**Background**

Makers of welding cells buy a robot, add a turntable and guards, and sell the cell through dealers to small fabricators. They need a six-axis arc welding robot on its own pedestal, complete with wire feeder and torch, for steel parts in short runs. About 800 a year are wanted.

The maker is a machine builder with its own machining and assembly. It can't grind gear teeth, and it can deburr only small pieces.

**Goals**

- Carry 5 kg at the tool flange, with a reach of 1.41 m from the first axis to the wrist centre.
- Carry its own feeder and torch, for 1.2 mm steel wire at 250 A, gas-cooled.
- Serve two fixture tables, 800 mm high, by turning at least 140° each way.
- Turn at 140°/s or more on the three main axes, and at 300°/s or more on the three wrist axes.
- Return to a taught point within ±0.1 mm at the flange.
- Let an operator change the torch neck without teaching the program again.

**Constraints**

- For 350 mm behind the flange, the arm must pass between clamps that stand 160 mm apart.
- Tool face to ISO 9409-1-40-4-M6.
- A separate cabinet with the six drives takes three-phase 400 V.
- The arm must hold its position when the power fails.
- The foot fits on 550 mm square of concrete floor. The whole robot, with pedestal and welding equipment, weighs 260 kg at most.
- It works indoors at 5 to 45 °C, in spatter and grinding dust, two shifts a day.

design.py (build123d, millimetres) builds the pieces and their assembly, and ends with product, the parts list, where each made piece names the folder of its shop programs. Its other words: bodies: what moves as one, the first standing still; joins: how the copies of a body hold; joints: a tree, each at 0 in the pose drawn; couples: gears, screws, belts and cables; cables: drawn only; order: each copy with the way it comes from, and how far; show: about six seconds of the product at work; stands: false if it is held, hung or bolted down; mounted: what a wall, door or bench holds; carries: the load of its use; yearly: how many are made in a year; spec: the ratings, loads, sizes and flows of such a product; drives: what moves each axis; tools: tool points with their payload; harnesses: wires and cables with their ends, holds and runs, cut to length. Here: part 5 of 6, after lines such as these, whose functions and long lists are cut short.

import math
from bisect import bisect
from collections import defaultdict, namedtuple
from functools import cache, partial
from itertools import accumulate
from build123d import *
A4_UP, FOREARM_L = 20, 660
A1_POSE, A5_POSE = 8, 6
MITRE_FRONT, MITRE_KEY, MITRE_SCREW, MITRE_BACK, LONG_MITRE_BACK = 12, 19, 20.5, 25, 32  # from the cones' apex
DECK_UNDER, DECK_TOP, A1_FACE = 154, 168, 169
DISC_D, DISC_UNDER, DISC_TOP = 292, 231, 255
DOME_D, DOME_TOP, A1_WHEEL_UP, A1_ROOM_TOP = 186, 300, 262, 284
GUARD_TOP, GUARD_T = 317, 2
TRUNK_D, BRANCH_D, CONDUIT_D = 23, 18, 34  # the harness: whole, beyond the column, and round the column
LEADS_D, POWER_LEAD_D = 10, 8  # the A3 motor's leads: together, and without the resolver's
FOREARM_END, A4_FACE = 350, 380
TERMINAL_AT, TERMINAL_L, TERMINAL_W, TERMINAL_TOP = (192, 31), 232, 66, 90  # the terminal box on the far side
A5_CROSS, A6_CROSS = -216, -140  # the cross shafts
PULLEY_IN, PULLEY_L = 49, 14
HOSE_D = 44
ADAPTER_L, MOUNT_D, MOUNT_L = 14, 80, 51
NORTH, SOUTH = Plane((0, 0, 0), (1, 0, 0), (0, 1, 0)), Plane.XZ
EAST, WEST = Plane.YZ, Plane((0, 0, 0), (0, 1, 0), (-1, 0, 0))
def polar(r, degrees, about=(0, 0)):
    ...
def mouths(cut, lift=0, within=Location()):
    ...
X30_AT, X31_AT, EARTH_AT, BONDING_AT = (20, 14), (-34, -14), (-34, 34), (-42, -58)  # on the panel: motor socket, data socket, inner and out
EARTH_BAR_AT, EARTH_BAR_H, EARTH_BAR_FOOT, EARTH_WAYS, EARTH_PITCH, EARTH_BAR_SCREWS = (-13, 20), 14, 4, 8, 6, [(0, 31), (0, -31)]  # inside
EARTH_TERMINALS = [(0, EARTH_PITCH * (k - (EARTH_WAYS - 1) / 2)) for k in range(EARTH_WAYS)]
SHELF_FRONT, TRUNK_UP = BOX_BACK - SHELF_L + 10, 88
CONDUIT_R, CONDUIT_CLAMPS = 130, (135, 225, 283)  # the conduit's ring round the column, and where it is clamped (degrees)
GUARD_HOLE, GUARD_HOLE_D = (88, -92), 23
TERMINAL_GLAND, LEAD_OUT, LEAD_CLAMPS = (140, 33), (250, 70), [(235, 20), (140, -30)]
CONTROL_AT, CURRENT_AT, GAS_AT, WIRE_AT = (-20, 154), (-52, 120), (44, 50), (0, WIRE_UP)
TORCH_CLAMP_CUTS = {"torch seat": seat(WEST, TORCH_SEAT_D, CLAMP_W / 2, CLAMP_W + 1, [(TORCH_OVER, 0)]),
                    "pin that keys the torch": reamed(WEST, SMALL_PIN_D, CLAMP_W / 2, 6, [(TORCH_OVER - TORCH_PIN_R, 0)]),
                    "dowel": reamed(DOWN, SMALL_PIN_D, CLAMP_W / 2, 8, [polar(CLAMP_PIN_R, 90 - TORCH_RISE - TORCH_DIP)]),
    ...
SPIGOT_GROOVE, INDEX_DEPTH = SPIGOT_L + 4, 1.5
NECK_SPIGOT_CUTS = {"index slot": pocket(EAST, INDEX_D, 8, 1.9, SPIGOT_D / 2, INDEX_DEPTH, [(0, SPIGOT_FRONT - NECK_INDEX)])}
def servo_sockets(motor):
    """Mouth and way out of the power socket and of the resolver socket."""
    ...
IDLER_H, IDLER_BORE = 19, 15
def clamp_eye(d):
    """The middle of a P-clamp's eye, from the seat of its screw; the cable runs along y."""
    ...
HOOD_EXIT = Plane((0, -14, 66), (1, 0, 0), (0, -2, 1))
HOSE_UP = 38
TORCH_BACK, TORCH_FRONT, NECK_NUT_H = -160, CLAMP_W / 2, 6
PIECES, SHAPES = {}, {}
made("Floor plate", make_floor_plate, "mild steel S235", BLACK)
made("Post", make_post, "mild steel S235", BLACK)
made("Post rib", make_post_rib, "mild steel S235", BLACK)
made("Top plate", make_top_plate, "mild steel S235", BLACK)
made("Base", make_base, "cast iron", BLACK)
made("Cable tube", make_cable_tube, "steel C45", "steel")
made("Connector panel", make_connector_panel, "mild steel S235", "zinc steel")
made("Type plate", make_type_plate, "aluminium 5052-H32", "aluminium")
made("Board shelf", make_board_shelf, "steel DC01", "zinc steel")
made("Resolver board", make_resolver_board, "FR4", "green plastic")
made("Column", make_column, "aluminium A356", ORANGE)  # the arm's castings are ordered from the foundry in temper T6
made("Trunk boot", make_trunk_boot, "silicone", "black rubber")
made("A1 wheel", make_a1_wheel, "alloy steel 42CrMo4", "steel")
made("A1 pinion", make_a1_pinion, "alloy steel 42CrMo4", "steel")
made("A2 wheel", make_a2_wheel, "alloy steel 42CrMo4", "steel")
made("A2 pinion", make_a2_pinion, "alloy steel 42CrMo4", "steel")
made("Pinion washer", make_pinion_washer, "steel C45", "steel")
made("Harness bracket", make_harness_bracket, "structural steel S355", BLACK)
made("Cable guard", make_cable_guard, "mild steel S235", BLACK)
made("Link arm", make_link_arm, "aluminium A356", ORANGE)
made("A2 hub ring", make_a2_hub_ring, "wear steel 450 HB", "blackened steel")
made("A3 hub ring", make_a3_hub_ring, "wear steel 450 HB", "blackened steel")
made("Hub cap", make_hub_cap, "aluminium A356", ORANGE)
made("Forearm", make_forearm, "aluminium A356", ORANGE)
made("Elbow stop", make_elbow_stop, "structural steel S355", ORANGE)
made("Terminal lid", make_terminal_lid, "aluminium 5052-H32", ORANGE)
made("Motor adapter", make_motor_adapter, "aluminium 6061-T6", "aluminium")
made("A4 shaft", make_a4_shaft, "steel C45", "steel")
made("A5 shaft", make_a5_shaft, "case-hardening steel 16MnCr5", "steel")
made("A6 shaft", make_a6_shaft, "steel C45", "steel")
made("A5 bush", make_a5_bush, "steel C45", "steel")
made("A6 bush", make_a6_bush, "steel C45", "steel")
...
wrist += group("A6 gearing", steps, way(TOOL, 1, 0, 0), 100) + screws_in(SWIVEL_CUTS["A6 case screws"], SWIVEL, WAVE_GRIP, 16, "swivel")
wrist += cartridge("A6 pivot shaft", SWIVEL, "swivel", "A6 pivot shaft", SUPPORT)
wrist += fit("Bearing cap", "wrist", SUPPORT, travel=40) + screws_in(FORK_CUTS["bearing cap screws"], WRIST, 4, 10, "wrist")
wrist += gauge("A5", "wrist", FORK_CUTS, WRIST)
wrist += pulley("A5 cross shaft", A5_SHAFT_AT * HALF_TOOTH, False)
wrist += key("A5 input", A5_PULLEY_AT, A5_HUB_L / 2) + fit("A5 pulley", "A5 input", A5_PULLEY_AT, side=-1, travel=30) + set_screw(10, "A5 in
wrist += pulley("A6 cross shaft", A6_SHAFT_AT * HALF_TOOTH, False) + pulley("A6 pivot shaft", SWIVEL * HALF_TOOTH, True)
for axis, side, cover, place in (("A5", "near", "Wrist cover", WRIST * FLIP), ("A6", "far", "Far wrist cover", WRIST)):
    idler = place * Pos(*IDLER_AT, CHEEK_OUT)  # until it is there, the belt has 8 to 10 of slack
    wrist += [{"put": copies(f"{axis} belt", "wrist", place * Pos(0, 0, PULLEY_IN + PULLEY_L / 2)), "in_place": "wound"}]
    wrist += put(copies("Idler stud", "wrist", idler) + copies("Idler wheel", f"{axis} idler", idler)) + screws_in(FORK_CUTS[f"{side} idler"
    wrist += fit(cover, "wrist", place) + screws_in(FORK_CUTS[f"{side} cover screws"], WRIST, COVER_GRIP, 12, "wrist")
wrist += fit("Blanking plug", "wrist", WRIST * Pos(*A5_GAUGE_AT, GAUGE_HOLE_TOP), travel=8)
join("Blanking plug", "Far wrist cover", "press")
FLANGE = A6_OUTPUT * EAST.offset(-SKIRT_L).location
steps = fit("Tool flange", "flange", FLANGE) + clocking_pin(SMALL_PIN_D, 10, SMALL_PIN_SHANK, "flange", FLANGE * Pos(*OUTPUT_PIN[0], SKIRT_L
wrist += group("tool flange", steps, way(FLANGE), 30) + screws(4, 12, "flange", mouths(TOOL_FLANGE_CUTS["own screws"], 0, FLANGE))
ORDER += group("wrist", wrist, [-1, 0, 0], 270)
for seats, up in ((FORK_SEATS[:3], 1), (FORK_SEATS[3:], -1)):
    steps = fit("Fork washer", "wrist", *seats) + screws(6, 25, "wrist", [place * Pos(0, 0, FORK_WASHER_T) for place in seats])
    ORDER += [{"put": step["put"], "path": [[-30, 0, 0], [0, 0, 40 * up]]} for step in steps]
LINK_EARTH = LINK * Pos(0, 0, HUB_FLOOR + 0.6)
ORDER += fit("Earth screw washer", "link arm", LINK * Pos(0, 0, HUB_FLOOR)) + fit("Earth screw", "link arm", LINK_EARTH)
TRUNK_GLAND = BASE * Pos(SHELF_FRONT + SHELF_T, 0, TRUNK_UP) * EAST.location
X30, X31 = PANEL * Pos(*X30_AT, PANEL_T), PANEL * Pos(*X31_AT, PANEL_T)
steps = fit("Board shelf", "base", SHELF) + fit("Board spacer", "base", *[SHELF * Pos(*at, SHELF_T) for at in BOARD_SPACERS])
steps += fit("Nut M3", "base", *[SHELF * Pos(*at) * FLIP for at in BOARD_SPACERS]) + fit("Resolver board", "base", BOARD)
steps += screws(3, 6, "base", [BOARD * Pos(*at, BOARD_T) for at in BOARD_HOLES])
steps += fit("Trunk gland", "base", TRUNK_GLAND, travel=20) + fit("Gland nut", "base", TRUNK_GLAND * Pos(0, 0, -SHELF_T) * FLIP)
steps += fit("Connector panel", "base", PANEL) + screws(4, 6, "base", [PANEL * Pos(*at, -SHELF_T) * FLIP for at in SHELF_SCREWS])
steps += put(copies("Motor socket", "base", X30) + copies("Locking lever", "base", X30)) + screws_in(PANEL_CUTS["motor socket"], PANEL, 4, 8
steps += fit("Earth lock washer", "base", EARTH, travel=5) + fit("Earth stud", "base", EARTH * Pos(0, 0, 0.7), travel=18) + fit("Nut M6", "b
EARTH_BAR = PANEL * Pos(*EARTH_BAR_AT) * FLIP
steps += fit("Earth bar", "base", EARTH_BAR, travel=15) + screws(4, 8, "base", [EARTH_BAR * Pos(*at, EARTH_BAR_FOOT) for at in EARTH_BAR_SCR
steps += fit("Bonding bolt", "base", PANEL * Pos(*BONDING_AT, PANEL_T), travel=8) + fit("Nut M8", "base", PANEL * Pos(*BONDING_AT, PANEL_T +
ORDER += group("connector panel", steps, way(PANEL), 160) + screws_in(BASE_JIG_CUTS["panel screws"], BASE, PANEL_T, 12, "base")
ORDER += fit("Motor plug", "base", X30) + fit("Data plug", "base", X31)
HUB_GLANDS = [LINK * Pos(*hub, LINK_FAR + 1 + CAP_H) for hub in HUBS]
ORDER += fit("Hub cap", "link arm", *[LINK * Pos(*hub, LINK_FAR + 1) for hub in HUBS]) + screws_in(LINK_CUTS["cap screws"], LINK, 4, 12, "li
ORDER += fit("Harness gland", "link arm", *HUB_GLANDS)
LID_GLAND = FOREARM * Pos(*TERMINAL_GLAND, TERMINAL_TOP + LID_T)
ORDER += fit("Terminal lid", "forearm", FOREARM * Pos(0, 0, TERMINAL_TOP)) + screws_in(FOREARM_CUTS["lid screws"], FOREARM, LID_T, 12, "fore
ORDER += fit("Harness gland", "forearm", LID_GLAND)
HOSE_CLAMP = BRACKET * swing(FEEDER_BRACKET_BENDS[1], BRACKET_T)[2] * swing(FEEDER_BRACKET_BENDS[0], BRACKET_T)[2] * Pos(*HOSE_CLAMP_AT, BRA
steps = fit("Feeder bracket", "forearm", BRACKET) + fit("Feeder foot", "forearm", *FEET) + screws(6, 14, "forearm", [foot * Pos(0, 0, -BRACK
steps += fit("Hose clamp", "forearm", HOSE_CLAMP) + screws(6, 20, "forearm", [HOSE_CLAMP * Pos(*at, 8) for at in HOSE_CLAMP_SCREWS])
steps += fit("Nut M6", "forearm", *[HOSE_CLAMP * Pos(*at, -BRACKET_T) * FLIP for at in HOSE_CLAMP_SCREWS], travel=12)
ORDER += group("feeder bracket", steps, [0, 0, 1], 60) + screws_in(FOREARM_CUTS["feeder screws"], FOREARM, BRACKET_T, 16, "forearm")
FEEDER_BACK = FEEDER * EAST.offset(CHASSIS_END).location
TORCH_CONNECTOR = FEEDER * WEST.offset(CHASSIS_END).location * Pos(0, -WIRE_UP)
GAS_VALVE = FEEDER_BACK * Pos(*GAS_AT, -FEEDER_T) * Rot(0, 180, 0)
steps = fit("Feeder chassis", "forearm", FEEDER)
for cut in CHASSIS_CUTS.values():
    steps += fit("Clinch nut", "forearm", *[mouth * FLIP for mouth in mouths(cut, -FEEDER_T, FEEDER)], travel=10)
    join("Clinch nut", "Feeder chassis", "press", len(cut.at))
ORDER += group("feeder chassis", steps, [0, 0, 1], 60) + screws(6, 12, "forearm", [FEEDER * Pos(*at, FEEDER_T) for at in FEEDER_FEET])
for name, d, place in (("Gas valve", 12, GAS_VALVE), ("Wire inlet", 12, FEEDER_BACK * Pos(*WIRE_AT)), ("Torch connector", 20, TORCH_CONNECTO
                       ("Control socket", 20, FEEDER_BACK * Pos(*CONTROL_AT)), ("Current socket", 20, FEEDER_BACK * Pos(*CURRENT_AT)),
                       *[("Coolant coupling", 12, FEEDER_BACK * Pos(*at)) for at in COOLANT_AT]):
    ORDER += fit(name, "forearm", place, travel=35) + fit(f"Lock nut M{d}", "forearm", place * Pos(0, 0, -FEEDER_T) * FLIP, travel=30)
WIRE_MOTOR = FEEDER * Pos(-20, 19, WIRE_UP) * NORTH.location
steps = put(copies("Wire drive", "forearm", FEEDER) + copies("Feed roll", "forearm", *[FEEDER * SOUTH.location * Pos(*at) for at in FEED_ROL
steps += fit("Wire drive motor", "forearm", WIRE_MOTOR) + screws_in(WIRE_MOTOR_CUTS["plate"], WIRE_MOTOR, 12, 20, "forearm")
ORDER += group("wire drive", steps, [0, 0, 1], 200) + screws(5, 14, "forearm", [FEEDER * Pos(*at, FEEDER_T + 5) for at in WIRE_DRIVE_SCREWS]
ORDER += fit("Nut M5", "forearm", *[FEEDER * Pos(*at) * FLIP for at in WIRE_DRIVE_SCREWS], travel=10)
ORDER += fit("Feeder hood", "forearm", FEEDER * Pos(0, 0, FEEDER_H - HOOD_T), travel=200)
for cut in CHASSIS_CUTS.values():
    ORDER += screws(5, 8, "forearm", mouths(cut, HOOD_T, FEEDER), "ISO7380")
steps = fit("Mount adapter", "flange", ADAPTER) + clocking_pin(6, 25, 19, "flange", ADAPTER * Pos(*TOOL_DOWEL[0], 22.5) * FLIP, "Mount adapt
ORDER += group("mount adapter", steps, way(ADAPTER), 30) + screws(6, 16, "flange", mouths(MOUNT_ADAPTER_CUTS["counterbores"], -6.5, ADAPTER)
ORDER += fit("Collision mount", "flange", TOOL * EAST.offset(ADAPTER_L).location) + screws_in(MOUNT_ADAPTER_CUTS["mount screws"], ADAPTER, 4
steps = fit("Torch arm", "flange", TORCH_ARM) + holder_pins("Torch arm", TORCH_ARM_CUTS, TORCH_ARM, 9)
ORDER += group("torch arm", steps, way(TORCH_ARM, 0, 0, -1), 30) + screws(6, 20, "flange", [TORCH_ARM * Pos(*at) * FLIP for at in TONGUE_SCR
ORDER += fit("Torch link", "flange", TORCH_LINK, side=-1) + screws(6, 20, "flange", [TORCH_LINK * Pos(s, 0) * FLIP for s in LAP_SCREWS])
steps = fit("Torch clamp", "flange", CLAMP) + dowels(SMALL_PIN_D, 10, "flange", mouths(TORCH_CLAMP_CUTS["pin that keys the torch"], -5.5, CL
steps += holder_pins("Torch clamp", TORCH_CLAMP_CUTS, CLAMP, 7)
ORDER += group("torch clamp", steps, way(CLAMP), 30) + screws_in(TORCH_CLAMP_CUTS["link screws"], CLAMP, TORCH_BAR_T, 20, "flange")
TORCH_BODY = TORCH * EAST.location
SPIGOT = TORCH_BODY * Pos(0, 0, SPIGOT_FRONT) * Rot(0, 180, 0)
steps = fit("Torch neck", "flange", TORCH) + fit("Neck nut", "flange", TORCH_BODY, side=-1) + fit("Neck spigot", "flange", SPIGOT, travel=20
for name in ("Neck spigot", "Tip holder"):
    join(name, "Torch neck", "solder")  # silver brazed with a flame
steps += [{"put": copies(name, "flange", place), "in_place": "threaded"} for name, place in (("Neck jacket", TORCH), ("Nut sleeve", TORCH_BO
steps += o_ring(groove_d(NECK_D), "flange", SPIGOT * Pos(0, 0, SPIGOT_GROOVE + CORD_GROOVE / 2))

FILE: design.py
ORDER += put(copies("Torch body", "flange", TORCH_BODY) + copies("Torch cable ring", "flange", TORCH_BODY), -1) + screws_in(TORCH_CLAMP_CUTS["pinch screw"], CLAMP, 0, 35, "flange")
ORDER += group("torch neck", steps, way(TORCH, 1, 0, 0), 80) + fit("Index screw", "flange", *mouths(NECK_SPIGOT_CUTS["index slot"], 10 - INDEX_DEPTH, SPIGOT), travel=18)
ORDER += fit("Contact tip", "flange", NECK_END * Pos(0, 0, 24)) + fit("Gas nozzle", "flange", NECK_END, travel=90)
ORDER += [{"put": copies("Wire liner", "flange", TORCH), "in_place": "threaded"}]
join("Torch body", "Torch clamp", "clamp")

# ---------------------------------------------------------------- wiring
# The control cabinet is left out. It holds the six drives, the fuses, the brake outputs and the two-channel stop circuit that cuts them.
#   600 V DC link, from 3 x 400 V: drives A1 and A2 5 A, A3 2.5 A, A4 to A6 0.9 A -> motor cable -> motor socket -> U, V, W, PE of each motor
#   motor socket: phases on 1 to 18 of its 20 power contacts, brakes on its 12 small ones (21 to 32), one wire in each earth terminal
#   protective earth: PE1 -> a stud on the panel for the base; PE2 -> earth bar -> a terminal for each motor (and so column and forearm) and for the link arm
#   24 V brake outputs, 0.6 A (A1 to A3) and 0.3 A (A4 to A6) -> motor socket -> two wires to each brake
#   24 V 0.3 A and RS-485 -> data cable -> data socket -> resolver board J7; J1 to J6 -> a screened cable to each resolver
#   each screen goes through pin 7 of its plugs to the board, and through the board's spacers to earth
#   welding power source: 42 V 2 A to the wire drive and its encoder's two tracks back, 24 V 0.2 A to the gas valve, the collision switch's input, and 250 A to the torch, all in the hose pack


def held(copy, place, *at):
    return {"by": copy, "at": spot(place, *at), "along": way(place)}


def in_clamp(copy, d):
    return held(copy, WHERE[copy] * Pos(clamp_eye(d)) * NORTH.location)


def breakout(place, at, along):
    return {"at": spot(place, *at), "along": way(place, *Vector(along).normalized())}


def end(copy, by, place, at, out, row=(0, 1, 0), **facts):
    return {"on": copy, "by": by, "at": spot(place, *at), "out": way(place, *out), "row": way(place, *row), **facts}


def run(start, length, stop, place=None, *points, cover=None):
    via = [start, length, *(spot(place, *p) for p in points), stop]
    return {"via": via, "cover": cover} if cover else via


def on_ring(degrees):
    return *polar(CONDUIT_R, degrees), DISC_TOP + clamp_eye(CONDUIT_D).Z


def ring_breakout(degrees):
    return breakout(ARM, on_ring(degrees), (*polar(1, degrees + 90), 0))


MOTOR_COPIES = {"A1": "Main motor-1", "A2": "Main motor-2", "A3": "Elbow motor-1", "A4": "Wrist motor-1", "A5": "Wrist motor-2", "A6": "Wrist motor-3"}
X30_PINS = [*map(str, range(1, 33)), "PE1", "PE2"]
ARM_ENDS = {"X30": end("Motor socket-1", "spring", X30, (0, 0, -8), (0, 0, -1), pins={pin: spot(X30, 5.5 * (k % 5 - 2), 7 * (k // 5 - 3), -8) for k, pin in enumerate(X30_PINS)}),
            "earth bar": end("Earth bar-1", "spring", EARTH_BAR, (0, 0, EARTH_BAR_H), (0, 0, 1), pins={str(k): spot(EARTH_BAR, *at, EARTH_BAR_H) for k, at in enumerate(EARTH_TERMINALS, 1)}),
            "earth": end("Earth stud-1", "ring M6", PANEL, (*EARTH_AT, -0.7), (0.3, -1, 0), (0, 0, -1)),
            "link earth": end("Earth screw-1", "ring M5", LINK_EARTH, (0, 0, 0), (-1, 0, 0), (0, 0, 1))}
ARM_WIRES = [["PE", "X30.PE1", "earth.1", "1.5 mm2 green-yellow"], ["PE", "X30.PE2", "earth bar.8", "1.5 mm2 green-yellow"], ["PE", "earth bar.7", "link earth.1", "1 mm2 green-yellow flex 600 V"]]
ARM_CABLES = []
for k, (axis, copy) in enumerate(MOTOR_COPIES.items()):
    size = copy.split()[0]
    plugs, section_mm2, amps, brake_amps = {"Main": (("M23 6", "M17 8"), 1, 5, 0.6), "Elbow": (("M17 6", "M17 8"), 0.75, 2.5, 0.6), "Wrist": (("Mini-Fit 2x3", "JST PH 7"), 0.34, 0.9, 0.3)}[size]
    for name, by, (mouth, out) in zip((f"{axis} power", f"{axis} resolver"), plugs, servo_sockets(MOTORS[size])):
        ARM_ENDS[name] = end(copy, by, MOTOR_AT[axis], mouth, out, (1, 0, 0) if out[1] else (0, 1, 0), fitted_in_place=True, keyed="labelled, and cut to reach only its own socket")
    ARM_ENDS[f"J{k + 1}"] = {"board": "Resolver board-1", "ref": f"J{k + 1}", "fitted_in_place": True, "keyed": "labelled with its axis"}
    leads = [(f"{axis}_{phase}", f"{section_mm2} mm2 {colour} flex 600 V", amps) for phase, colour in zip("UVW", ("brown", "black", "grey"))]
    leads += [("PE", f"{section_mm2} mm2 green-yellow flex 600 V", 0), (f"{axis}_BRAKE", "0.34 mm2 red flex 600 V", brake_amps), (f"{axis}_BRAKE_0V", "0.34 mm2 blue flex 600 V", brake_amps)]
    sources = [*(f"X30.{3 * k + n}" for n in (1, 2, 3)), f"earth bar.{k + 1}", *(f"X30.{2 * k + n}" for n in (21, 22))]
    ARM_WIRES += [[net, source, f"{axis} power.{pin}", wire, load] for pin, (source, (net, wire, load)) in enumerate(zip(sources, leads), 1)]
    cores = zip([net + leg for net in (f"EXC{k // 2 + 1}", f"SIN{k + 1}", f"COS{k + 1}") for leg in ("_P", "_N")] + ["SCREEN"], ("white", "brown", "green", "yellow", "grey", "pink", "screen"))
    ARM_CABLES.append({"kind": "6x0.14 screened robot cable, twisted pairs", "d": 4.6, "from": f"J{k + 1}", "to": f"{axis} resolver",
                       "cores": [[net, str(pin), str(pin), colour, 0.03] for pin, (net, colour) in enumerate(cores, 1)]})

ARM_HARNESS = {
    "name": "Arm", "after": "Earth screw-1", "ends": ARM_ENDS, "wires": ARM_WIRES, "cables": ARM_CABLES,
    "holds": {
        "base fan": breakout(BASE, (100, 0, TRUNK_UP), (-1, 0, 0)), "base gland": held("Trunk gland-1", TRUNK_GLAND, 0, 0, 8),
        "mast in": in_clamp("Trunk clamp-1", TRUNK_D), "mast out": in_clamp("Trunk clamp-2", TRUNK_D), "column fork": breakout(ARM, (100, 77, 410), (0.2, 0.05, -1)),
        "conduit start": ring_breakout(92), "conduit 1": in_clamp("Conduit clamp-1", CONDUIT_D), "conduit 2": in_clamp("Conduit clamp-2", CONDUIT_D),
        "conduit tee": ring_breakout(252), "conduit 3": in_clamp("Conduit clamp-3", CONDUIT_D), "conduit end": ring_breakout(297),
        "A1 fork": breakout(ARM, (92, -84, 352), (0, 0.15, 1)), "A2 fork": breakout(ARM, (22, -80, 326), (0, 0.3, 1)),
        "column clamp": in_clamp("Branch clamp-1", BRANCH_D), "hub fork": breakout(LINK, (0, 0, 174), (0, 0, -1)),
        "A2 gland": held("Harness gland-1", HUB_GLANDS[0], 0, 0, 8), "A3 gland": held("Harness gland-2", HUB_GLANDS[1], 0, 0, 8), "box gland": held("Harness gland-3", LID_GLAND, 0, 0, 8),
        "box fan": breakout(FOREARM, (*TERMINAL_GLAND, TERMINAL_TOP - 6), (0, 0, -1)), "box fork": breakout(FOREARM, (168, 38, 55), (1, 0.2, -0.15)),
        "lead gland": held("Lead gland-1", LEAD_GLAND, 0, 0, 8), "lead clamp": in_clamp("Lead clamp-1", LEADS_D),
        "A3 fork": breakout(FOREARM, (244, -52, -14), (-0.45, 0, -0.9)), "power lead clamp": in_clamp("Power lead clamp-1", POWER_LEAD_D),
    },
    "runs": [
        run("X30", 95, "base fan"), run("earth bar", 90, "base fan"), run("earth", 110, "base fan", BASE, (172, -28, 90)),
        *[run(f"J{k}", length, "base fan") for k, length in enumerate((92, 88, 86, 86, 88, 92), 1)], run("base fan", 23, "base gland"),
        run("base gland", 855, "mast in", ARM, (10, -20, 72), (-30, -70, 45), (-85, -55, 28), (-90, 10, 28), (-45, 35, 55), (-8, 12, 110), (0, 0, 175), (0, 0, 322), (6, 7, 385), (-6, 24, 450),
            cover="sleeve"),  # a loop that lets the panel out; it twists along A1
        run("mast in", 222, "mast out", ARM, (-25, 44, 560), (14, 72, 586), (64, 79, 562), cover="sleeve"), run("mast out", 108, "column fork", cover="sleeve"),
        run("column fork", 215, "conduit start", ARM, (100, 82, 345), (52, 108, 295), cover="sleeve"),
        run("conduit start", 98, "conduit 1", ARM, on_ring(113), cover="conduit 25"), run("conduit 1", 211, "conduit 2", ARM, on_ring(158), on_ring(180), on_ring(202), cover="conduit 25"),
        run("conduit 2", 62, "conduit tee", ARM, on_ring(239), cover="conduit 25"), run("conduit tee", 71, "conduit 3", ARM, on_ring(268), cover="conduit 25"),
        run("conduit 3", 32, "conduit end", cover="conduit 25"),
        run("conduit end", 103, "A1 fork", ARM, (80, -102, 288), (*GUARD_HOLE, GUARD_TOP), cover="sleeve"), run("A1 fork", 65, "A1 power", cover="sleeve"), run("A1 fork", 100, "A1 resolver"),
        run("conduit tee", 110, "A2 fork", ARM, (0, -118, 288), (18, -95, 305), cover="sleeve"),
        run("A2 fork", 105, "A2 power", ARM, (16, -72, 372), cover="sleeve"), run("A2 fork", 100, "A2 resolver", ARM, (18, -92, 357)),
        run("column fork", 170, "column clamp", ARM, (108, 84, 340), (92, 92, 288), cover="sleeve"),
        run("column clamp", 420, "A2 gland", ARM, (52, 195, 283), (-15, 275, 325), (-110, 275, 380), cover="sleeve"),  # a bow that twists along A2
        run("A2 gland", 23, "hub fork"), run("hub fork", 75, "link earth", LINK, (-8, 0, 150), (-22, 0, 128)),
        run("hub fork", 692, "A3 gland", LINK, (14, 0, 146), (60, 0, 129), (300, 0, 127), (540, 0, 129), (586, 0, 146), cover="sleeve"),
        run("A3 gland", 365, "box gland", FOREARM, (14, 3, 258), (72, 17, 282), (134, 32, 232), cover="sleeve"),  # and one along A3
        run("box gland", 18, "box fan"), run("box fan", 48, "A6 power"), run("box fan", 70, "A6 resolver"), run("box fan", 68, "A5 resolver"),
        run("box fan", 45, "box fork"), run("box fork", 52, "A5 power"),
        run("box fork", 128, "A4 resolver", FOREARM, (238, 38, 72)), run("box fork", 145, "A4 power", FOREARM, (225, 46, 66), (272, 36, 74)),
        run("box fork", 120, "lead gland", FOREARM, (225, 38, 66)), run("lead gland", 80, "lead clamp", FOREARM, (LEAD_OUT[0], -43, 62), cover="sleeve"), run("lead clamp", 35, "A3 fork", cover="sleeve"),
        run("A3 fork", 120, "power lead clamp", FOREARM, (205, -51, -43), cover="sleeve"), run("power lead clamp", 180, "A3 power", FOREARM, (75, -62, -62), (15, -66, -60), cover="sleeve"),
        run("A3 fork", 250, "A3 resolver", FOREARM, (190, -64, -90), (140, -64, -160)),
    ],
}
DATA_HARNESS = {
    "name": "Data", "after": "Data socket-1",
    "ends": {"X31": end("Data socket-1", "solder", X31, (0, 0, -10), (0, 0, -1), (1, 0, 0), pitch=3), "J7": {"board": "Resolver board-1", "ref": "J7"}},
    "runs": [run("X31", 90, "J7", BASE, (145, -38, 74), cover="twisted")],
    "wires": [[net, f"X31.{pin}", f"J7.{pin}", f"0.25 mm2 {colour}", amps]
              for pin, (net, colour, amps) in enumerate((("+24V", "red", 0.3), ("GND", "blue", 0.3), ("RS485_A", "white", 0.03), ("RS485_B", "brown", 0.03)), 1)],
}

FEEDER_HARNESSES = [
    {"name": "Feeder", "after": "Nut M5-4",
     "ends": {"control": end("Control socket-1", "solder", FEEDER_BACK, (*CONTROL_AT, -10), (0, 0, -1), (1, 0, 0), pitch=2.8),
              "motor": end("Wire drive motor-1", "lead", WIRE_MOTOR, (0, -50, 38), (0, -1, 0), (0, 0, 1), pitch=4),
              "encoder": end("Wire drive motor-1", "lead", WIRE_MOTOR, (0, -20, 59), (0, -1, 0), (1, 0, 0), pitch=2),
              "valve": end("Gas valve-1", "spade 4.8", GAS_VALVE, (0, 40, 19), (0, 1, 0), (1, 0, 0), pitch=12),
              "switch": end("Torch connector-1", "solder", TORCH_CONNECTOR, (0, -10, -12), (0, -1, 0), (0, 0, 1), pitch=3)},
     "holds": {"fork": breakout(FEEDER, (95, -5, 160), (-1, 0.3, 0))},
     "runs": [run("control", 59, "fork", cover="sleeve"), run("fork", 155, "motor", FEEDER, (10, 45, 160)), run("fork", 140, "valve", FEEDER, (85, 25, 158), (130, 44, 145)),
              run("fork", 205, "encoder", FEEDER, (40, 50, 162), (-12, 76, 145), cover="sleeve"), run("fork", 305, "switch", FEEDER, (20, 18, 160), (-120, 5, 150), cover="twisted")],
     "wires": [["FEED+", "control.1", "motor.1", "0.75 mm2 red", 2], ["FEED-", "control.2", "motor.2", "0.75 mm2 black", 2], ["GAS+", "control.3", "valve.1", "0.5 mm2 brown", 0.2],
               ["GAS-", "control.4", "valve.2", "0.5 mm2 blue", 0.2], ["CRASH1", "control.5", "switch.1", "0.25 mm2 white", 0.02], ["CRASH2", "control.6", "switch.2", "0.25 mm2 grey", 0.02],
               *[[f"ENCODER_{net}", f"control.{6 + pin}", f"encoder.{pin}", f"0.25 mm2 {colour}", 0.03] for pin, (net, colour) in enumerate((("5V", "orange"), ("0V", "violet"), ("A", "green"), ("B", "yellow")), 1)]]},
    {"name": "Welding current", "after": "Nut M5-4",
     "ends": {"socket": end("Current socket-1", "screw", FEEDER_BACK, (*CURRENT_AT, -12), (0, 0, -1), amps=400, mm2=95),
              "torch": end("Torch connector-1", "screw", TORCH_CONNECTOR, (-10, 0, -13), (-0.8, 0, -0.6), amps=400, mm2=95)},
     "runs": [run("socket", 320, "torch", FEEDER, (20, -55, 100), (-90, -48, 80))],
     "wires": [["WELD+", "socket.1", "torch.1", "70 mm2 black silicone flex", 250]]},
    {"name": "Gas", "after": "Nut M5-4",
     "ends": {"valve out": end("Gas valve-1", "fitting", GAS_VALVE, (0, 0, 34), (0, 0, 1)), "gas in": end("Torch connector-1", "fitting", TORCH_CONNECTOR, (10, 0, -12), (1, 0, 0))},
     "runs": [run("valve out", 340, "gas in", FEEDER, (50, 58, 24), (-20, 64, 14), (-110, 66, 50))],
     "cables": [{"kind": "PU hose 6x4", "d": 6, "from": "valve out", "to": "gas in"}]},
]
CABINET_CABLES = [
    {"name": name, "ends": {"plug": end(socket, by, place, (0, 0, length), (0, 0, 1), drawn=plug), "cabinet": {"by": "open", "at": [420, y, d / 2 + 1], "out": [-1, 0, 0]}},
     "runs": [run("plug", cut, "cabinet", ARM, (x, y - 8, -20), (x - 35, y - 8, -300))], "cables": [{"kind": kind, "d": d, "from": "plug", "to": "cabinet", "amps": amps}]}
    for name, socket, plug, by, place, length, cut, x, y, kind, d, amps in (
        ("Motor cable", "Motor socket-1", "Motor plug-1", "heavy-duty", X30 * HOOD_EXIT.location, 52, 680, 300, 62, "grey ready-made motor cable", 17, 5),
        ("Data cable", "Data socket-1", "Data plug-1", "M23 12", X31, 97, 720, 318, 36, "grey ready-made screened data cable", 9, 0.3))]
HOSE_PACK = {
    "name": "Hose pack",
    "ends": {"control": end("Control socket-1", "mould", FEEDER_BACK, (*CONTROL_AT, 132), (0, 0, 1)), "current": end("Current socket-1", "mould", FEEDER_BACK, (*CURRENT_AT, 78), (0, 0, 1)),
             "gas": end("Gas valve-1", "fitting", GAS_VALVE, (0, 0, -30), (0, 0, -1)),
             "power source": {"by": "open", "body": "forearm", "at": spot(HOSE_CLAMP, 30, 0, HOSE_UP), "out": way(HOSE_CLAMP, -1, 0, 0)}},
    "holds": {"clamp": held("Hose clamp-1", HOSE_CLAMP * Pos(0, 0, HOSE_UP) * EAST.location)},
    "runs": [run("control", 225, "clamp", ARM, (32, -15, 1245)), run("current", 275, "clamp", ARM, (40, -50, 1245)), run("gas", 310, "clamp", ARM, (-10, 10, 1226)), run("clamp", 30, "power source", cover="conduit 32")],
    "cables": [{"kind": kind, "d": d, "from": start, "to": "power source"} for start, kind, d in (("control", "ready-made control cable", 11), ("current", "ready-made welding cable", 15), ("gas", "black rubber hose 11x5", 11))],
}
SWITCH_LEAD = {
    "name": "Collision switch",
    "ends": {"mount": end("Collision mount-1", "mould", TOOL, (ADAPTER_L + 10, MOUNT_D / 2, 0), (0, 1, 0), (1, 0, 0)), "torch": end("Torch body-1", "mould", TORCH, (-50, -20, 0), (0, -1, 0), (1, 0, 0))},
    "runs": [run("mount", 270, "torch", TOOL, (45, 64, 0), (75, 50, 0), (105, 28, 2), (150, 46, 4))], "cables": [{"kind": "ready-made sensor cable", "d": 4, "from": "mount", "to": "torch", "amps": 0.02}],
}
HARNESSES = [ARM_HARNESS, DATA_HARNESS, *FEEDER_HARNESSES, *CABINET_CABLES, HOSE_PACK, SWITCH_LEAD]


def via(on, place, at, along):
    return [on, spot(place, *at), way(place, *along)]


def hose(d, *through, finish="black rubber"):
    return {"d": d, "finish": finish, "through": through}


# The torch cable (wire, gas and 250 A), the filler wire's conduit and the hose pack's hanging loop are drawn as plain hoses.
# They don't reach over the axes' whole ranges: the cell's program keeps within their slack
BREATHER_AT, RED_PLASTIC = (99, -59, 364), "#c0281e plastic"
TORCH_BOW = [("forearm", (-700, 0, 1270), (-0.15, 0, 1)), ("forearm", (-810, 0, 1372), (-1, 0, 0)), ("flange", (-982, 0, 1292), (-0.72, 0, -0.7))]
TORCH_CABLE, SWITCH_CABLE = ([via("forearm", TORCH_CONNECTOR, (y, 0, 136), (0, 0, 1)), *(via(on, ARM * Pos(0, y), at, along) for on, at, along in TORCH_BOW),
                              via("flange", TORCH, (TORCH_BACK, y, 0), (1, 0, 0))] for y in (0, -13))
HOSES = [
    hose(22, *TORCH_CABLE),
    hose(26, *TORCH_CABLE[-2:]),  # its bend guard
    hose(4, *SWITCH_CABLE),  # the switch's lead
    *[hose(29, *(via(on, ARM * Pos(0, -1.5), Vector(at) + Vector(along) * s, along) for s in (-2.5, 2.5)), finish="light grey plastic") for on, at, along in TORCH_BOW],  # and its ties
    hose(7, via("forearm", FEEDER_BACK, (*WIRE_AT, 38), (0, 0, 1)), via("forearm", ARM, (10, 62, 1075), (0.65, 0.1, -0.75)), via("base", ARM, (410, 80, 420), (0.6, 0, -0.8))),
    hose(HOSE_D - 2, via("forearm", HOSE_CLAMP, (18, 0, HOSE_UP), (1, 0, 0)), via("forearm", ARM, (132, -30, 960), (0.14, 0, -1)), via("base", ARM, (182, -30, 660), (0.15, 0, -1)),
         via("base", ARM, (338, -30, 471), (1, 0, 0)), via("base", ARM, (445, -30, 545), (0.6, 0, 0.8))),
    hose(6, via("column", VENT, (0, 0, 14), (0, 0, 1)), via("column", ARM, (160, 42, 335), (0.3, -0.7, 0.6)), via("column", ARM, (168, -8, 352), (0, -1, 0)),
         via("column", ARM, (140, -62, 334), (-0.8, -0.5, 0)), via("column", ARM, BREATHER_AT, (-0.3, 0, 1)), finish=RED_PLASTIC),  # the vent of the A1 gear room
    hose(15, via("column", ARM, BREATHER_AT, (0, 0, 1)), via("column", ARM * Pos(0, 0, 12), BREATHER_AT, (0, 0, 1)), finish=RED_PLASTIC),  # and its breather cap
]

if __name__ == "__main__":
    assembly = Compound(children=[
        *[place * SHAPES["Floor plate"]() for place in PLACES["Floor plate"]],  # Floor plate
        *[place * SHAPES["Post"]() for place in PLACES["Post"]],  # Post
        *[place * SHAPES["Post rib"]() for place in PLACES["Post rib"]],  # Post rib
        *[place * SHAPES["Top plate"]() for place in PLACES["Top plate"]],  # Top plate
        *[place * SHAPES["Locating pin"]() for place in PLACES["Locating pin"]],  # Locating pin
        *[place * SHAPES["Sword pin"]() for place in PLACES["Sword pin"]],  # Sword pin
        *[place * SHAPES["A1 reducer case"]() for place in PLACES["A1 reducer case"]],  # A1 reducer case
        *[place * SHAPES["A1 lip seal"]() for place in PLACES["A1 lip seal"]],  # A1 lip seal
        *[place * SHAPES["A1 main bearing"]() for place in PLACES["A1 main bearing"]],  # A1 main bearing
        *[place * SHAPES["A1 reducer carrier"]() for place in PLACES["A1 reducer carrier"]],  # A1 reducer carrier
        *[place * SHAPES["A1 cycloid disc"]() for place in PLACES["A1 cycloid disc"]],  # A1 cycloid disc
        *[place * SHAPES["A1 crankshaft"]() for place in PLACES["A1 crankshaft"]],  # A1 crankshaft
        *[place * SHAPES["A1 input gear"]() for place in PLACES["A1 input gear"]],  # A1 input gear
        *[place * SHAPES["A1 input bearing"]() for place in PLACES["A1 input bearing"]],  # A1 input bearing
        *[place * SHAPES["O-ring 179x2"]() for place in PLACES["O-ring 179x2"]],  # O-ring 179x2
        *[place * SHAPES["A1 wheel"]() for place in PLACES["A1 wheel"]],  # A1 wheel
        *[place * SHAPES["Cap screw M6x16"]() for place in PLACES["Cap screw M6x16"]],  # Cap screw M6x16
        *[place * SHAPES["Column"]() for place in PLACES["Column"]],  # Column
        *[place * SHAPES["Trunk boot"]() for place in PLACES["Trunk boot"]],  # Trunk boot
        *[place * SHAPES["Tube seal"]() for place in PLACES["Tube seal"]],  # Tube seal
        *[place * SHAPES["Bearing 6812 outer ring"]() for place in PLACES["Bearing 6812 outer ring"]],  # Bearing 6812 outer ring
        *[place * SHAPES["Bearing 6812 inner ring"]() for place in PLACES["Bearing 6812 inner ring"]],  # Bearing 6812 inner ring
        *[place * SHAPES["Cap screw M8x35"]() for place in PLACES["Cap screw M8x35"]],  # Cap screw M8x35
        *[place * SHAPES["O-ring 58x2"]() for place in PLACES["O-ring 58x2"]],  # O-ring 58x2
        *[place * SHAPES["Cable tube"]() for place in PLACES["Cable tube"]],  # Cable tube
        *[place * SHAPES["Base"]() for place in PLACES["Base"]],  # Base
        *[place * SHAPES["O-ring 7x2"]() for place in PLACES["O-ring 7x2"]],  # O-ring 7x2
        *[place * SHAPES["Small oil plug"]() for place in PLACES["Small oil plug"]],  # Small oil plug
        *[place * SHAPES["Cap screw M5x8"]() for place in PLACES["Cap screw M5x8"]],  # Cap screw M5x8
        *[place * SHAPES["Type plate"]() for place in PLACES["Type plate"]],  # Type plate
        *[place * SHAPES["Cap screw M10x30"]() for place in PLACES["Cap screw M10x30"]],  # Cap screw M10x30
        *[place * SHAPES["Foot washer"]() for place in PLACES["Foot washer"]],  # Foot washer
        *[place * SHAPES["Cap screw M16x35"]() for place in PLACES["Cap screw M16x35"]],  # Cap screw M16x35
        *[place * SHAPES["Buffer"]() for place in PLACES["Buffer"]],  # Buffer
        *[place * SHAPES["Oil plug"]() for place in PLACES["Oil plug"]],  # Oil plug
        *[place * SHAPES["Vent nipple"]() for place in PLACES["Vent nipple"]],  # Vent nipple
        *[place * SHAPES["Cap screw M8x10"]() for place in PLACES["Cap screw M8x10"]],  # Cap screw M8x10
        *[place * SHAPES["Gauge cartridge 34"]() for place in PLACES["Gauge cartridge 34"]],  # Gauge cartridge 34
        *[place * SHAPES["Gauge cartridge 74"]() for place in PLACES["Gauge cartridge 74"]],  # Gauge cartridge 74
        *[place * SHAPES["Conduit clamp"]() for place in PLACES["Conduit clamp"]],  # Conduit clamp
        *[place * SHAPES["Branch clamp"]() for place in PLACES["Branch clamp"]],  # Branch clamp
        *[place * SHAPES["Guard post"]() for place in PLACES["Guard post"]],  # Guard post
        *[place * SHAPES["Cable guard"]() for place in PLACES["Cable guard"]],  # Cable guard
        *[place * SHAPES["Button screw M6x10"]() for place in PLACES["Button screw M6x10"]],  # Button screw M6x10
        *[place * SHAPES["Guard grommet"]() for place in PLACES["Guard grommet"]],  # Guard grommet
        *[place * SHAPES["Bearing 6004 outer ring"]() for place in PLACES["Bearing 6004 outer ring"]],  # Bearing 6004 outer ring
        *[place * SHAPES["Bearing 6004 inner ring"]() for place in PLACES["Bearing 6004 inner ring"]],  # Bearing 6004 inner ring
        *[place * SHAPES["A2 reducer case"]() for place in PLACES["A2 reducer case"]],  # A2 reducer case
        *[place * SHAPES["A2 lip seal"]() for place in PLACES["A2 lip seal"]],  # A2 lip seal
        *[place * SHAPES["A2 main bearing"]() for place in PLACES["A2 main bearing"]],  # A2 main bearing
        *[place * SHAPES["A2 reducer carrier"]() for place in PLACES["A2 reducer carrier"]],  # A2 reducer carrier
        *[place * SHAPES["A2 cycloid disc"]() for place in PLACES["A2 cycloid disc"]],  # A2 cycloid disc
        *[place * SHAPES["A2 crankshaft"]() for place in PLACES["A2 crankshaft"]],  # A2 crankshaft
        *[place * SHAPES["A2 input bearing"]() for place in PLACES["A2 input bearing"]],  # A2 input bearing
        *[place * SHAPES["A2 input gear"]() for place in PLACES["A2 input gear"]],  # A2 input gear
        *[place * SHAPES["Diamond pin 10x20"]() for place in PLACES["Diamond pin 10x20"]],  # Diamond pin 10x20
        *[place * SHAPES["O-ring 157x2"]() for place in PLACES["O-ring 157x2"]],  # O-ring 157x2
        *[place * SHAPES["A2 wheel"]() for place in PLACES["A2 wheel"]],  # A2 wheel
        *[place * SHAPES["Cap screw M8x40"]() for place in PLACES["Cap screw M8x40"]],  # Cap screw M8x40
        *[place * SHAPES["Main motor"]() for place in PLACES["Main motor"]],  # Main motor
        *[place * SHAPES["Main motor stator"]() for place in PLACES["Main motor stator"]],  # Main motor stator
        *[place * SHAPES["Main motor brake"]() for place in PLACES["Main motor brake"]],  # Main motor brake
        *[place * SHAPES["Main motor resolver"]() for place in PLACES["Main motor resolver"]],  # Main motor resolver
        *[place * SHAPES["Main motor shaft seal"]() for place in PLACES["Main motor shaft seal"]],  # Main motor shaft seal
        *[place * SHAPES["Main motor rating plate"]() for place in PLACES["Main motor rating plate"]],  # Main motor rating plate
        *[place * SHAPES["Main motor bearing"]() for place in PLACES["Main motor bearing"]],  # Main motor bearing
        *[place * SHAPES["Main motor rotor"]() for place in PLACES["Main motor rotor"]],  # Main motor rotor
        *[place * SHAPES["A1 pinion"]() for place in PLACES["A1 pinion"]],  # A1 pinion
        *[place * SHAPES["Pinion washer"]() for place in PLACES["Pinion washer"]],  # Pinion washer
        *[place * SHAPES["Cap screw M6x55"]() for place in PLACES["Cap screw M6x55"]],  # Cap screw M6x55
        *[place * SHAPES["O-ring 90x2"]() for place in PLACES["O-ring 90x2"]],  # O-ring 90x2
        *[place * SHAPES["Cap screw M8x25"]() for place in PLACES["Cap screw M8x25"]],  # Cap screw M8x25
        *[place * SHAPES["A2 pinion"]() for place in PLACES["A2 pinion"]],  # A2 pinion
        *[place * SHAPES["Cap screw M6x20"]() for place in PLACES["Cap screw M6x20"]],  # Cap screw M6x20
        *[place * SHAPES["Harness bracket"]() for place in PLACES["Harness bracket"]],  # Harness bracket
        *[place * SHAPES["Trunk clamp"]() for place in PLACES["Trunk clamp"]],  # Trunk clamp
        *[place * SHAPES["Nut M6"]() for place in PLACES["Nut M6"]],  # Nut M6
        *[place * SHAPES["Cap screw M5x14"]() for place in PLACES["Cap screw M5x14"]],  # Cap screw M5x14
        *[place * SHAPES["Link arm"]() for place in PLACES["Link arm"]],  # Link arm
        *[place * SHAPES["Core plug"]() for place in PLACES["Core plug"]],  # Core plug
        *[place * SHAPES["Elbow buffer"]() for place in PLACES["Elbow buffer"]],  # Elbow buffer
        *[place * SHAPES["A2 hub ring"]() for place in PLACES["A2 hub ring"]],  # A2 hub ring
        *[place * SHAPES["Cap screw M12x35"]() for place in PLACES["Cap screw M12x35"]],  # Cap screw M12x35
        *[place * SHAPES["A4 circular spline"]() for place in PLACES["A4 circular spline"]],  # A4 circular spline
        *[place * SHAPES["A4 crossed roller bearing"]() for place in PLACES["A4 crossed roller bearing"]],  # A4 crossed roller bearing
        *[place * SHAPES["A6 input seal"]() for place in PLACES["A6 input seal"]],  # A6 input seal
        *[place * SHAPES["A4 flexspline"]() for place in PLACES["A4 flexspline"]],  # A4 flexspline
        *[place * SHAPES["A4 wave generator"]() for place in PLACES["A4 wave generator"]],  # A4 wave generator
        *[place * SHAPES["A4 input bearing outer ring"]() for place in PLACES["A4 input bearing outer ring"]],  # A4 input bearing outer ring
        *[place * SHAPES["A4 input bearing inner ring"]() for place in PLACES["A4 input bearing inner ring"]],  # A4 input bearing inner ring
        *[place * SHAPES["Wrist motor"]() for place in PLACES["Wrist motor"]],  # Wrist motor
        *[place * SHAPES["Wrist motor stator"]() for place in PLACES["Wrist motor stator"]],  # Wrist motor stator
        *[place * SHAPES["Wrist motor brake"]() for place in PLACES["Wrist motor brake"]],  # Wrist motor brake
        *[place * SHAPES["Wrist motor resolver"]() for place in PLACES["Wrist motor resolver"]],  # Wrist motor resolver
        *[place * SHAPES["Wrist motor bearing"]() for place in PLACES["Wrist motor bearing"]],  # Wrist motor bearing
        *[place * SHAPES["Wrist motor rotor"]() for place in PLACES["Wrist motor rotor"]],  # Wrist motor rotor
        *[place * SHAPES["A4 shaft"]() for place in PLACES["A4 shaft"]],  # A4 shaft
        *[place * SHAPES["Cap screw M4x12"]() for place in PLACES["Cap screw M4x12"]],  # Cap screw M4x12
        *[place * SHAPES["Motor adapter"]() for place in PLACES["Motor adapter"]],  # Motor adapter
        *[place * SHAPES["A5 bush"]() for place in PLACES["A5 bush"]],  # A5 bush
        *[place * SHAPES["A6 bush"]() for place in PLACES["A6 bush"]],  # A6 bush
        *[place * SHAPES["Forearm"]() for place in PLACES["Forearm"]],  # Forearm
        *[place * SHAPES["Cap screw M4x16"]() for place in PLACES["Cap screw M4x16"]],  # Cap screw M4x16
        *[place * SHAPES["Heat bed"]() for place in PLACES["Heat bed"]],  # Heat bed
        *[place * SHAPES["A3 reducer case"]() for place in PLACES["A3 reducer case"]],  # A3 reducer case
        *[place * SHAPES["A3 lip seal"]() for place in PLACES["A3 lip seal"]],  # A3 lip seal
        *[place * SHAPES["A3 main bearing"]() for place in PLACES["A3 main bearing"]],  # A3 main bearing
        *[place * SHAPES["A3 reducer carrier"]() for place in PLACES["A3 reducer carrier"]],  # A3 reducer carrier
        *[place * SHAPES["A3 cycloid disc"]() for place in PLACES["A3 cycloid disc"]],  # A3 cycloid disc
        *[place * SHAPES["A3 crankshaft"]() for place in PLACES["A3 crankshaft"]],  # A3 crankshaft
        *[place * SHAPES["O-ring 110x2"]() for place in PLACES["O-ring 110x2"]],  # O-ring 110x2
        *[place * SHAPES["Cap screw M5x30"]() for place in PLACES["Cap screw M5x30"]],  # Cap screw M5x30
        *[place * SHAPES["Elbow stop"]() for place in PLACES["Elbow stop"]],  # Elbow stop
        *[place * SHAPES["Cap screw M5x50"]() for place in PLACES["Cap screw M5x50"]],  # Cap screw M5x50
        *[place * SHAPES["Dowel 5x50"]() for place in PLACES["Dowel 5x50"]],  # Dowel 5x50
        *[place * SHAPES["O-ring 75x2"]() for place in PLACES["O-ring 75x2"]],  # O-ring 75x2
        *[place * SHAPES["Elbow motor"]() for place in PLACES["Elbow motor"]],  # Elbow motor
        *[place * SHAPES["Elbow motor stator"]() for place in PLACES["Elbow motor stator"]],  # Elbow motor stator
        *[place * SHAPES["Elbow motor brake"]() for place in PLACES["Elbow motor brake"]],  # Elbow motor brake
        *[place * SHAPES["Elbow motor resolver"]() for place in PLACES["Elbow motor resolver"]],  # Elbow motor resolver
        *[place * SHAPES["Elbow motor shaft seal"]() for place in PLACES["Elbow motor shaft seal"]],  # Elbow motor shaft seal
        *[place * SHAPES["Elbow motor bearing"]() for place in PLACES["Elbow motor bearing"]],  # Elbow motor bearing
        *[place * SHAPES["Elbow motor rotor"]() for place in PLACES["Elbow motor rotor"]],  # Elbow motor rotor
        *[place * SHAPES["A3 input gear"]() for place in PLACES["A3 input gear"]],  # A3 input gear
        *[place * SHAPES["Lead gland"]() for place in PLACES["Lead gland"]],  # Lead gland
        *[place * SHAPES["Lead clamp"]() for place in PLACES["Lead clamp"]],  # Lead clamp
        *[place * SHAPES["Power lead clamp"]() for place in PLACES["Power lead clamp"]],  # Power lead clamp
        *[place * SHAPES["A3 hub ring"]() for place in PLACES["A3 hub ring"]],  # A3 hub ring
        *[place * SHAPES["Wrist collar"]() for place in PLACES["Wrist collar"]],  # Wrist collar
        *[place * SHAPES["Diamond pin 4x10"]() for place in PLACES["Diamond pin 4x10"]],  # Diamond pin 4x10
        *[place * SHAPES["Dowel 5x14"]() for place in PLACES["Dowel 5x14"]],  # Dowel 5x14
        *[place * SHAPES["Cap screw M5x16"]() for place in PLACES["Cap screw M5x16"]],  # Cap screw M5x16
        *[place * SHAPES["Gauge cartridge 11"]() for place in PLACES["Gauge cartridge 11"]],  # Gauge cartridge 11
        *[place * SHAPES["A5 shaft"]() for place in PLACES["A5 shaft"]],  # A5 shaft
        *[place * SHAPES["Mitre gear bore 12"]() for place in PLACES["Mitre gear bore 12"]],  # Mitre gear bore 12
        *[place * SHAPES["A6 shaft seal"]() for place in PLACES["A6 shaft seal"]],  # A6 shaft seal
        *[place * SHAPES["Bearing MR128 outer ring"]() for place in PLACES["Bearing MR128 outer ring"]],  # Bearing MR128 outer ring
        *[place * SHAPES["Bearing MR128 inner ring"]() for place in PLACES["Bearing MR128 inner ring"]],  # Bearing MR128 inner ring
        *[place * SHAPES["Wrist fork"]() for place in PLACES["Wrist fork"]],  # Wrist fork
        *[place * SHAPES["Bearing 6801 outer ring"]() for place in PLACES["Bearing 6801 outer ring"]],  # Bearing 6801 outer ring
        *[place * SHAPES["Bearing 6801 inner ring"]() for place in PLACES["Bearing 6801 inner ring"]],  # Bearing 6801 inner ring
        *[place * SHAPES["Circlip"]() for place in PLACES["Circlip"]],  # Circlip
        *[place * SHAPES["A5 shaft seal"]() for place in PLACES["A5 shaft seal"]],  # A5 shaft seal
        *[place * SHAPES["A6 shaft"]() for place in PLACES["A6 shaft"]],  # A6 shaft
        *[place * SHAPES["Key"]() for place in PLACES["Key"]],  # Key
        *[place * SHAPES["Mitre gear bore 8"]() for place in PLACES["Mitre gear bore 8"]],  # Mitre gear bore 8
        *[place * SHAPES["Set screw M4x5"]() for place in PLACES["Set screw M4x5"]],  # Set screw M4x5
        *[place * SHAPES["Fork lid"]() for place in PLACES["Fork lid"]],  # Fork lid
        *[place * SHAPES["O-ring 35x2"]() for place in PLACES["O-ring 35x2"]],  # O-ring 35x2
        *[place * SHAPES["Bearing 698 outer ring"]() for place in PLACES["Bearing 698 outer ring"]],  # Bearing 698 outer ring
        *[place * SHAPES["Bearing 698 inner ring"]() for place in PLACES["Bearing 698 inner ring"]],  # Bearing 698 inner ring
        *[place * SHAPES["Buffer block"]() for place in PLACES["Buffer block"]],  # Buffer block
        *[place * SHAPES["Wrist buffer"]() for place in PLACES["Wrist buffer"]],  # Wrist buffer
        *[place * SHAPES["Cap screw M4x25"]() for place in PLACES["Cap screw M4x25"]],  # Cap screw M4x25
        *[place * SHAPES["Bearing sleeve"]() for place in PLACES["Bearing sleeve"]],  # Bearing sleeve
        *[place * SHAPES["Cross shaft seal"]() for place in PLACES["Cross shaft seal"]],  # Cross shaft seal
        *[place * SHAPES["Cross shaft"]() for place in PLACES["Cross shaft"]],  # Cross shaft
        *[place * SHAPES["Swivel housing"]() for place in PLACES["Swivel housing"]],  # Swivel housing
        *[place * SHAPES["A5 circular spline"]() for place in PLACES["A5 circular spline"]],  # A5 circular spline
        *[place * SHAPES["A5 crossed roller bearing"]() for place in PLACES["A5 crossed roller bearing"]],  # A5 crossed roller bearing
        *[place * SHAPES["A5 flexspline"]() for place in PLACES["A5 flexspline"]],  # A5 flexspline
        *[place * SHAPES["A5 wave generator"]() for place in PLACES["A5 wave generator"]],  # A5 wave generator
        *[place * SHAPES["A5 input bearing outer ring"]() for place in PLACES["A5 input bearing outer ring"]],  # A5 input bearing outer ring
        *[place * SHAPES["A5 input bearing inner ring"]() for place in PLACES["A5 input bearing inner ring"]],  # A5 input bearing inner ring
        *[place * SHAPES["Cap screw M3x10"]() for place in PLACES["Cap screw M3x10"]],  # Cap screw M3x10
        *[place * SHAPES["A6 circular spline"]() for place in PLACES["A6 circular spline"]],  # A6 circular spline
        *[place * SHAPES["A6 crossed roller bearing"]() for place in PLACES["A6 crossed roller bearing"]],  # A6 crossed roller bearing
        *[place * SHAPES["A6 flexspline"]() for place in PLACES["A6 flexspline"]],  # A6 flexspline
        *[place * SHAPES["A6 wave generator"]() for place in PLACES["A6 wave generator"]],  # A6 wave generator
        *[place * SHAPES["A6 input bearing outer ring"]() for place in PLACES["A6 input bearing outer ring"]],  # A6 input bearing outer ring
        *[place * SHAPES["A6 input bearing inner ring"]() for place in PLACES["A6 input bearing inner ring"]],  # A6 input bearing inner ring
        *[place * SHAPES["O-ring 49x2"]() for place in PLACES["O-ring 49x2"]],  # O-ring 49x2
        *[place * SHAPES["Bearing cap"]() for place in PLACES["Bearing cap"]],  # Bearing cap
        *[place * SHAPES["Bearing 6805 outer ring"]() for place in PLACES["Bearing 6805 outer ring"]],  # Bearing 6805 outer ring
        *[place * SHAPES["Bearing 6805 inner ring"]() for place in PLACES["Bearing 6805 inner ring"]],  # Bearing 6805 inner ring
        *[place * SHAPES["Pulley"]() for place in PLACES["Pulley"]],  # Pulley
        *[place * SHAPES["Set screw M4x10"]() for place in PLACES["Set screw M4x10"]],  # Set screw M4x10
        *[place * SHAPES["A5 pulley"]() for place in PLACES["A5 pulley"]],  # A5 pulley
        *[place * SHAPES["A5 belt"]() for place in PLACES["A5 belt"]],  # A5 belt
        *[place * SHAPES["Idler stud"]() for place in PLACES["Idler stud"]],  # Idler stud
        *[place * SHAPES["Idler wheel"]() for place in PLACES["Idler wheel"]],  # Idler wheel
        *[place * SHAPES["Button screw M4x25"]() for place in PLACES["Button screw M4x25"]],  # Button screw M4x25
        *[place * SHAPES["Wrist cover"]() for place in PLACES["Wrist cover"]],  # Wrist cover
        *[place * SHAPES["Cap screw M3x12"]() for place in PLACES["Cap screw M3x12"]],  # Cap screw M3x12
        *[place * SHAPES["A6 belt"]() for place in PLACES["A6 belt"]],  # A6 belt
        *[place * SHAPES["Far wrist cover"]() for place in PLACES["Far wrist cover"]],  # Far wrist cover
        *[place * SHAPES["Blanking plug"]() for place in PLACES["Blanking plug"]],  # Blanking plug
        *[place * SHAPES["Tool flange"]() for place in PLACES["Tool flange"]],  # Tool flange
        *[place * SHAPES["Fork washer"]() for place in PLACES["Fork washer"]],  # Fork washer
        *[place * SHAPES["Cap screw M6x25"]() for place in PLACES["Cap screw M6x25"]],  # Cap screw M6x25
        *[place * SHAPES["Earth screw washer"]() for place in PLACES["Earth screw washer"]],  # Earth screw washer
        *[place * SHAPES["Earth screw"]() for place in PLACES["Earth screw"]],  # Earth screw
        *[place * SHAPES["Board shelf"]() for place in PLACES["Board shelf"]],  # Board shelf
        *[place * SHAPES["Board spacer"]() for place in PLACES["Board spacer"]],  # Board spacer
        *[place * SHAPES["Nut M3"]() for place in PLACES["Nut M3"]],  # Nut M3
        *[place * SHAPES["Resolver board"]() for place in PLACES["Resolver board"]],  # Resolver board
        *[place * SHAPES["Cap screw M3x6"]() for place in PLACES["Cap screw M3x6"]],  # Cap screw M3x6
        *[place * SHAPES["Trunk gland"]() for place in PLACES["Trunk gland"]],  # Trunk gland
        *[place * SHAPES["Gland nut"]() for place in PLACES["Gland nut"]],  # Gland nut
        *[place * SHAPES["Connector panel"]() for place in PLACES["Connector panel"]],  # Connector panel
        *[place * SHAPES["Cap screw M4x6"]() for place in PLACES["Cap screw M4x6"]],  # Cap screw M4x6
        *[place * SHAPES["Motor socket"]() for place in PLACES["Motor socket"]],  # Motor socket
        *[place * SHAPES["Locking lever"]() for place in PLACES["Locking lever"]],  # Locking lever
        *[place * SHAPES["Cap screw M4x8"]() for place in PLACES["Cap screw M4x8"]],  # Cap screw M4x8
        *[place * SHAPES["Data socket"]() for place in PLACES["Data socket"]],  # Data socket
        *[place * SHAPES["Earth lock washer"]() for place in PLACES["Earth lock washer"]],  # Earth lock washer
        *[place * SHAPES["Earth stud"]() for place in PLACES["Earth stud"]],  # Earth stud
        *[place * SHAPES["Earth bar"]() for place in PLACES["Earth bar"]],  # Earth bar
        *[place * SHAPES["Bonding bolt"]() for place in PLACES["Bonding bolt"]],  # Bonding bolt
        *[place * SHAPES["Nut M8"]() for place in PLACES["Nut M8"]],  # Nut M8
        *[place * SHAPES["Cap screw M5x12"]() for place in PLACES["Cap screw M5x12"]],  # Cap screw M5x12
        *[place * SHAPES["Motor plug"]() for place in PLACES["Motor plug"]],  # Motor plug
        *[place * SHAPES["Data plug"]() for place in PLACES["Data plug"]],  # Data plug
        *[place * SHAPES["Hub cap"]() for place in PLACES["Hub cap"]],  # Hub cap
        *[place * SHAPES["Harness gland"]() for place in PLACES["Harness gland"]],  # Harness gland
        *[place * SHAPES["Terminal lid"]() for place in PLACES["Terminal lid"]],  # Terminal lid
        *[place * SHAPES["Button screw M4x12"]() for place in PLACES["Button screw M4x12"]],  # Button screw M4x12
        *[place * SHAPES["Feeder bracket"]() for place in PLACES["Feeder bracket"]],  # Feeder bracket
        *[place * SHAPES["Feeder foot"]() for place in PLACES["Feeder foot"]],  # Feeder foot
        *[place * SHAPES["Cap screw M6x14"]() for place in PLACES["Cap screw M6x14"]],  # Cap screw M6x14
        *[place * SHAPES["Hose clamp"]() for place in PLACES["Hose clamp"]],  # Hose clamp
        *[place * SHAPES["Feeder chassis"]() for place in PLACES["Feeder chassis"]],  # Feeder chassis
        *[place * SHAPES["Clinch nut"]() for place in PLACES["Clinch nut"]],  # Clinch nut
        *[place * SHAPES["Cap screw M6x12"]() for place in PLACES["Cap screw M6x12"]],  # Cap screw M6x12
        *[place * SHAPES["Gas valve"]() for place in PLACES["Gas valve"]],  # Gas valve
        *[place * SHAPES["Lock nut M12"]() for place in PLACES["Lock nut M12"]],  # Lock nut M12
        *[place * SHAPES["Wire inlet"]() for place in PLACES["Wire inlet"]],  # Wire inlet
        *[place * SHAPES["Torch connector"]() for place in PLACES["Torch connector"]],  # Torch connector
        *[place * SHAPES["Lock nut M20"]() for place in PLACES["Lock nut M20"]],  # Lock nut M20
        *[place * SHAPES["Control socket"]() for place in PLACES["Control socket"]],  # Control socket
        *[place * SHAPES["Current socket"]() for place in PLACES["Current socket"]],  # Current socket
        *[place * SHAPES["Coolant coupling"]() for place in PLACES["Coolant coupling"]],  # Coolant coupling
        *[place * SHAPES["Wire drive"]() for place in PLACES["Wire drive"]],  # Wire drive
        *[place * SHAPES["Feed roll"]() for place in PLACES["Feed roll"]],  # Feed roll
        *[place * SHAPES["Wire drive motor"]() for place in PLACES["Wire drive motor"]],  # Wire drive motor
        *[place * SHAPES["Cap screw M5x20"]() for place in PLACES["Cap screw M5x20"]],  # Cap screw M5x20
        *[place * SHAPES["Nut M5"]() for place in PLACES["Nut M5"]],  # Nut M5
        *[place * SHAPES["Feeder hood"]() for place in PLACES["Feeder hood"]],  # Feeder hood
        *[place * SHAPES["Button screw M5x8"]() for place in PLACES["Button screw M5x8"]],  # Button screw M5x8
        *[place * SHAPES["Mount adapter"]() for place in PLACES["Mount adapter"]],  # Mount adapter
        *[place * SHAPES["Diamond pin 6x25"]() for place in PLACES["Diamond pin 6x25"]],  # Diamond pin 6x25
        *[place * SHAPES["Collision mount"]() for place in PLACES["Collision mount"]],  # Collision mount
        *[place * SHAPES["Torch arm"]() for place in PLACES["Torch arm"]],  # Torch arm
        *[place * SHAPES["Dowel 4x16"]() for place in PLACES["Dowel 4x16"]],  # Dowel 4x16
        *[place * SHAPES["Diamond pin 4x14"]() for place in PLACES["Diamond pin 4x14"]],  # Diamond pin 4x14
        *[place * SHAPES["Torch link"]() for place in PLACES["Torch link"]],  # Torch link
        *[place * SHAPES["Torch clamp"]() for place in PLACES["Torch clamp"]],  # Torch clamp
        *[place * SHAPES["Dowel 4x10"]() for place in PLACES["Dowel 4x10"]],  # Dowel 4x10
        *[place * SHAPES["Torch neck"]() for place in PLACES["Torch neck"]],  # Torch neck
        *[place * SHAPES["Neck nut"]() for place in PLACES["Neck nut"]],  # Neck nut
        *[place * SHAPES["Neck spigot"]() for place in PLACES["Neck spigot"]],  # Neck spigot
        *[place * SHAPES["Tip holder"]() for place in PLACES["Tip holder"]],  # Tip holder
        *[place * SHAPES["Neck jacket"]() for place in PLACES["Neck jacket"]],  # Neck jacket
        *[place * SHAPES["Nut sleeve"]() for place in PLACES["Nut sleeve"]],  # Nut sleeve
        *[place * SHAPES["O-ring 11x2"]() for place in PLACES["O-ring 11x2"]],  # O-ring 11x2
        *[place * SHAPES["Torch body"]() for place in PLACES["Torch body"]],  # Torch body
        *[place * SHAPES["Torch cable ring"]() for place in PLACES["Torch cable ring"]],  # Torch cable ring
        *[place * SHAPES["Cap screw M6x35"]() for place in PLACES["Cap screw M6x35"]],  # Cap screw M6x35
        *[place * SHAPES["Index screw"]() for place in PLACES["Index screw"]],  # Index screw
        *[place * SHAPES["Contact tip"]() for place in PLACES["Contact tip"]],  # Contact tip
        *[place * SHAPES["Gas nozzle"]() for place in PLACES["Gas nozzle"]],  # Gas nozzle
        *[place * SHAPES["Wire liner"]() for place in PLACES["Wire liner"]],  # Wire liner
    ])


def hinge(name, on, moves, place, limits=None):
    return {"name": name, "type": "hinge", "on": on, "moves": moves, "at": spot(place), "axis": way(place), **({"range": limits} if limits else {})}


def shaft_hinge(name, on, place):
    return hinge(name, on, name, place)


def couple(follows, drive, ratio, *between, **facts):
    return {"follows": follows, "drive": drive, **({"ratio": ratio} if ratio else {}), "between": list(between), **facts}


product = {
    "name": "Six-axis arc welding robot on a pedestal",
    "yearly": 800,
    "pieces": PIECES,
    "bodies": BODIES,
    "joins": JOINS,
    "joints": [
        hinge("A1", "base", "column", ARM * Pos(0, 0, A1_FACE + 30), [-155 + A1_POSE, 155 + A1_POSE]),
        hinge("A2", "column", "link arm", A2_NEAR * Pos(0, 0, -60), [-90, 155]),  # the controller reads -90 here
        hinge("A3", "link arm", "forearm", A3_NEAR * Pos(0, 0, 30), [-105, 68]),  # the controller reads +90 here
        hinge("A4", "forearm", "wrist", FOREARM * Pos(A4_FACE - 10, A4_UP) * FORWARD, [-350, 350]),
        hinge("A5", "wrist", "swivel", WRIST * FLIP, [-130 - A5_POSE, 130 - A5_POSE]),
        hinge("A6", "swivel", "flange", FLANGE, [-350, 350]),
        shaft_hinge("A1 centre gear", "column", ARM * Pos(0, 0, A1_ROOM_TOP)),
        shaft_hinge("A1 rotor", "column", MOTOR_AT["A1"]),
        shaft_hinge("A2 input", "column", A2_NEAR),
        shaft_hinge("A2 rotor", "column", MOTOR_AT["A2"]),
        shaft_hinge("A3 rotor", "forearm", MOTOR_AT["A3"]),
        shaft_hinge("A4 rotor", "forearm", MOTOR_AT["A4"] * FLIP),
        shaft_hinge("A5 input", "wrist", WRIST * FLIP * Pos(0, 0, PULLEY_IN)),
        shaft_hinge("A5 cross shaft", "wrist", A5_SHAFT_AT * Pos(0, 0, MITRE_BACK)),
        shaft_hinge("A5 rotor", "wrist", A5_MITRE * Pos(0, 0, LONG_MITRE_BACK)),
        shaft_hinge("A5 idler", "wrist", WHERE["Idler wheel-1"] * Pos(0, 0, IDLER_H - 5)),
        shaft_hinge("A6 idler", "wrist", WHERE["Idler wheel-2"] * Pos(0, 0, IDLER_H - 5)),
        shaft_hinge("A6 input", "swivel", SWIVEL * Pos(MITRE_BACK, 0) * FORWARD),
        shaft_hinge("A6 pivot shaft", "swivel", SWIVEL * Pos(0, 0, MITRE_BACK)),
        shaft_hinge("A6 cross shaft", "wrist", A6_SHAFT_AT * Pos(0, 0, MITRE_BACK)),
        shaft_hinge("A6 rotor", "wrist", WRIST * Pos(A6_CROSS + MITRE_BACK, 0) * FORWARD),
    ],
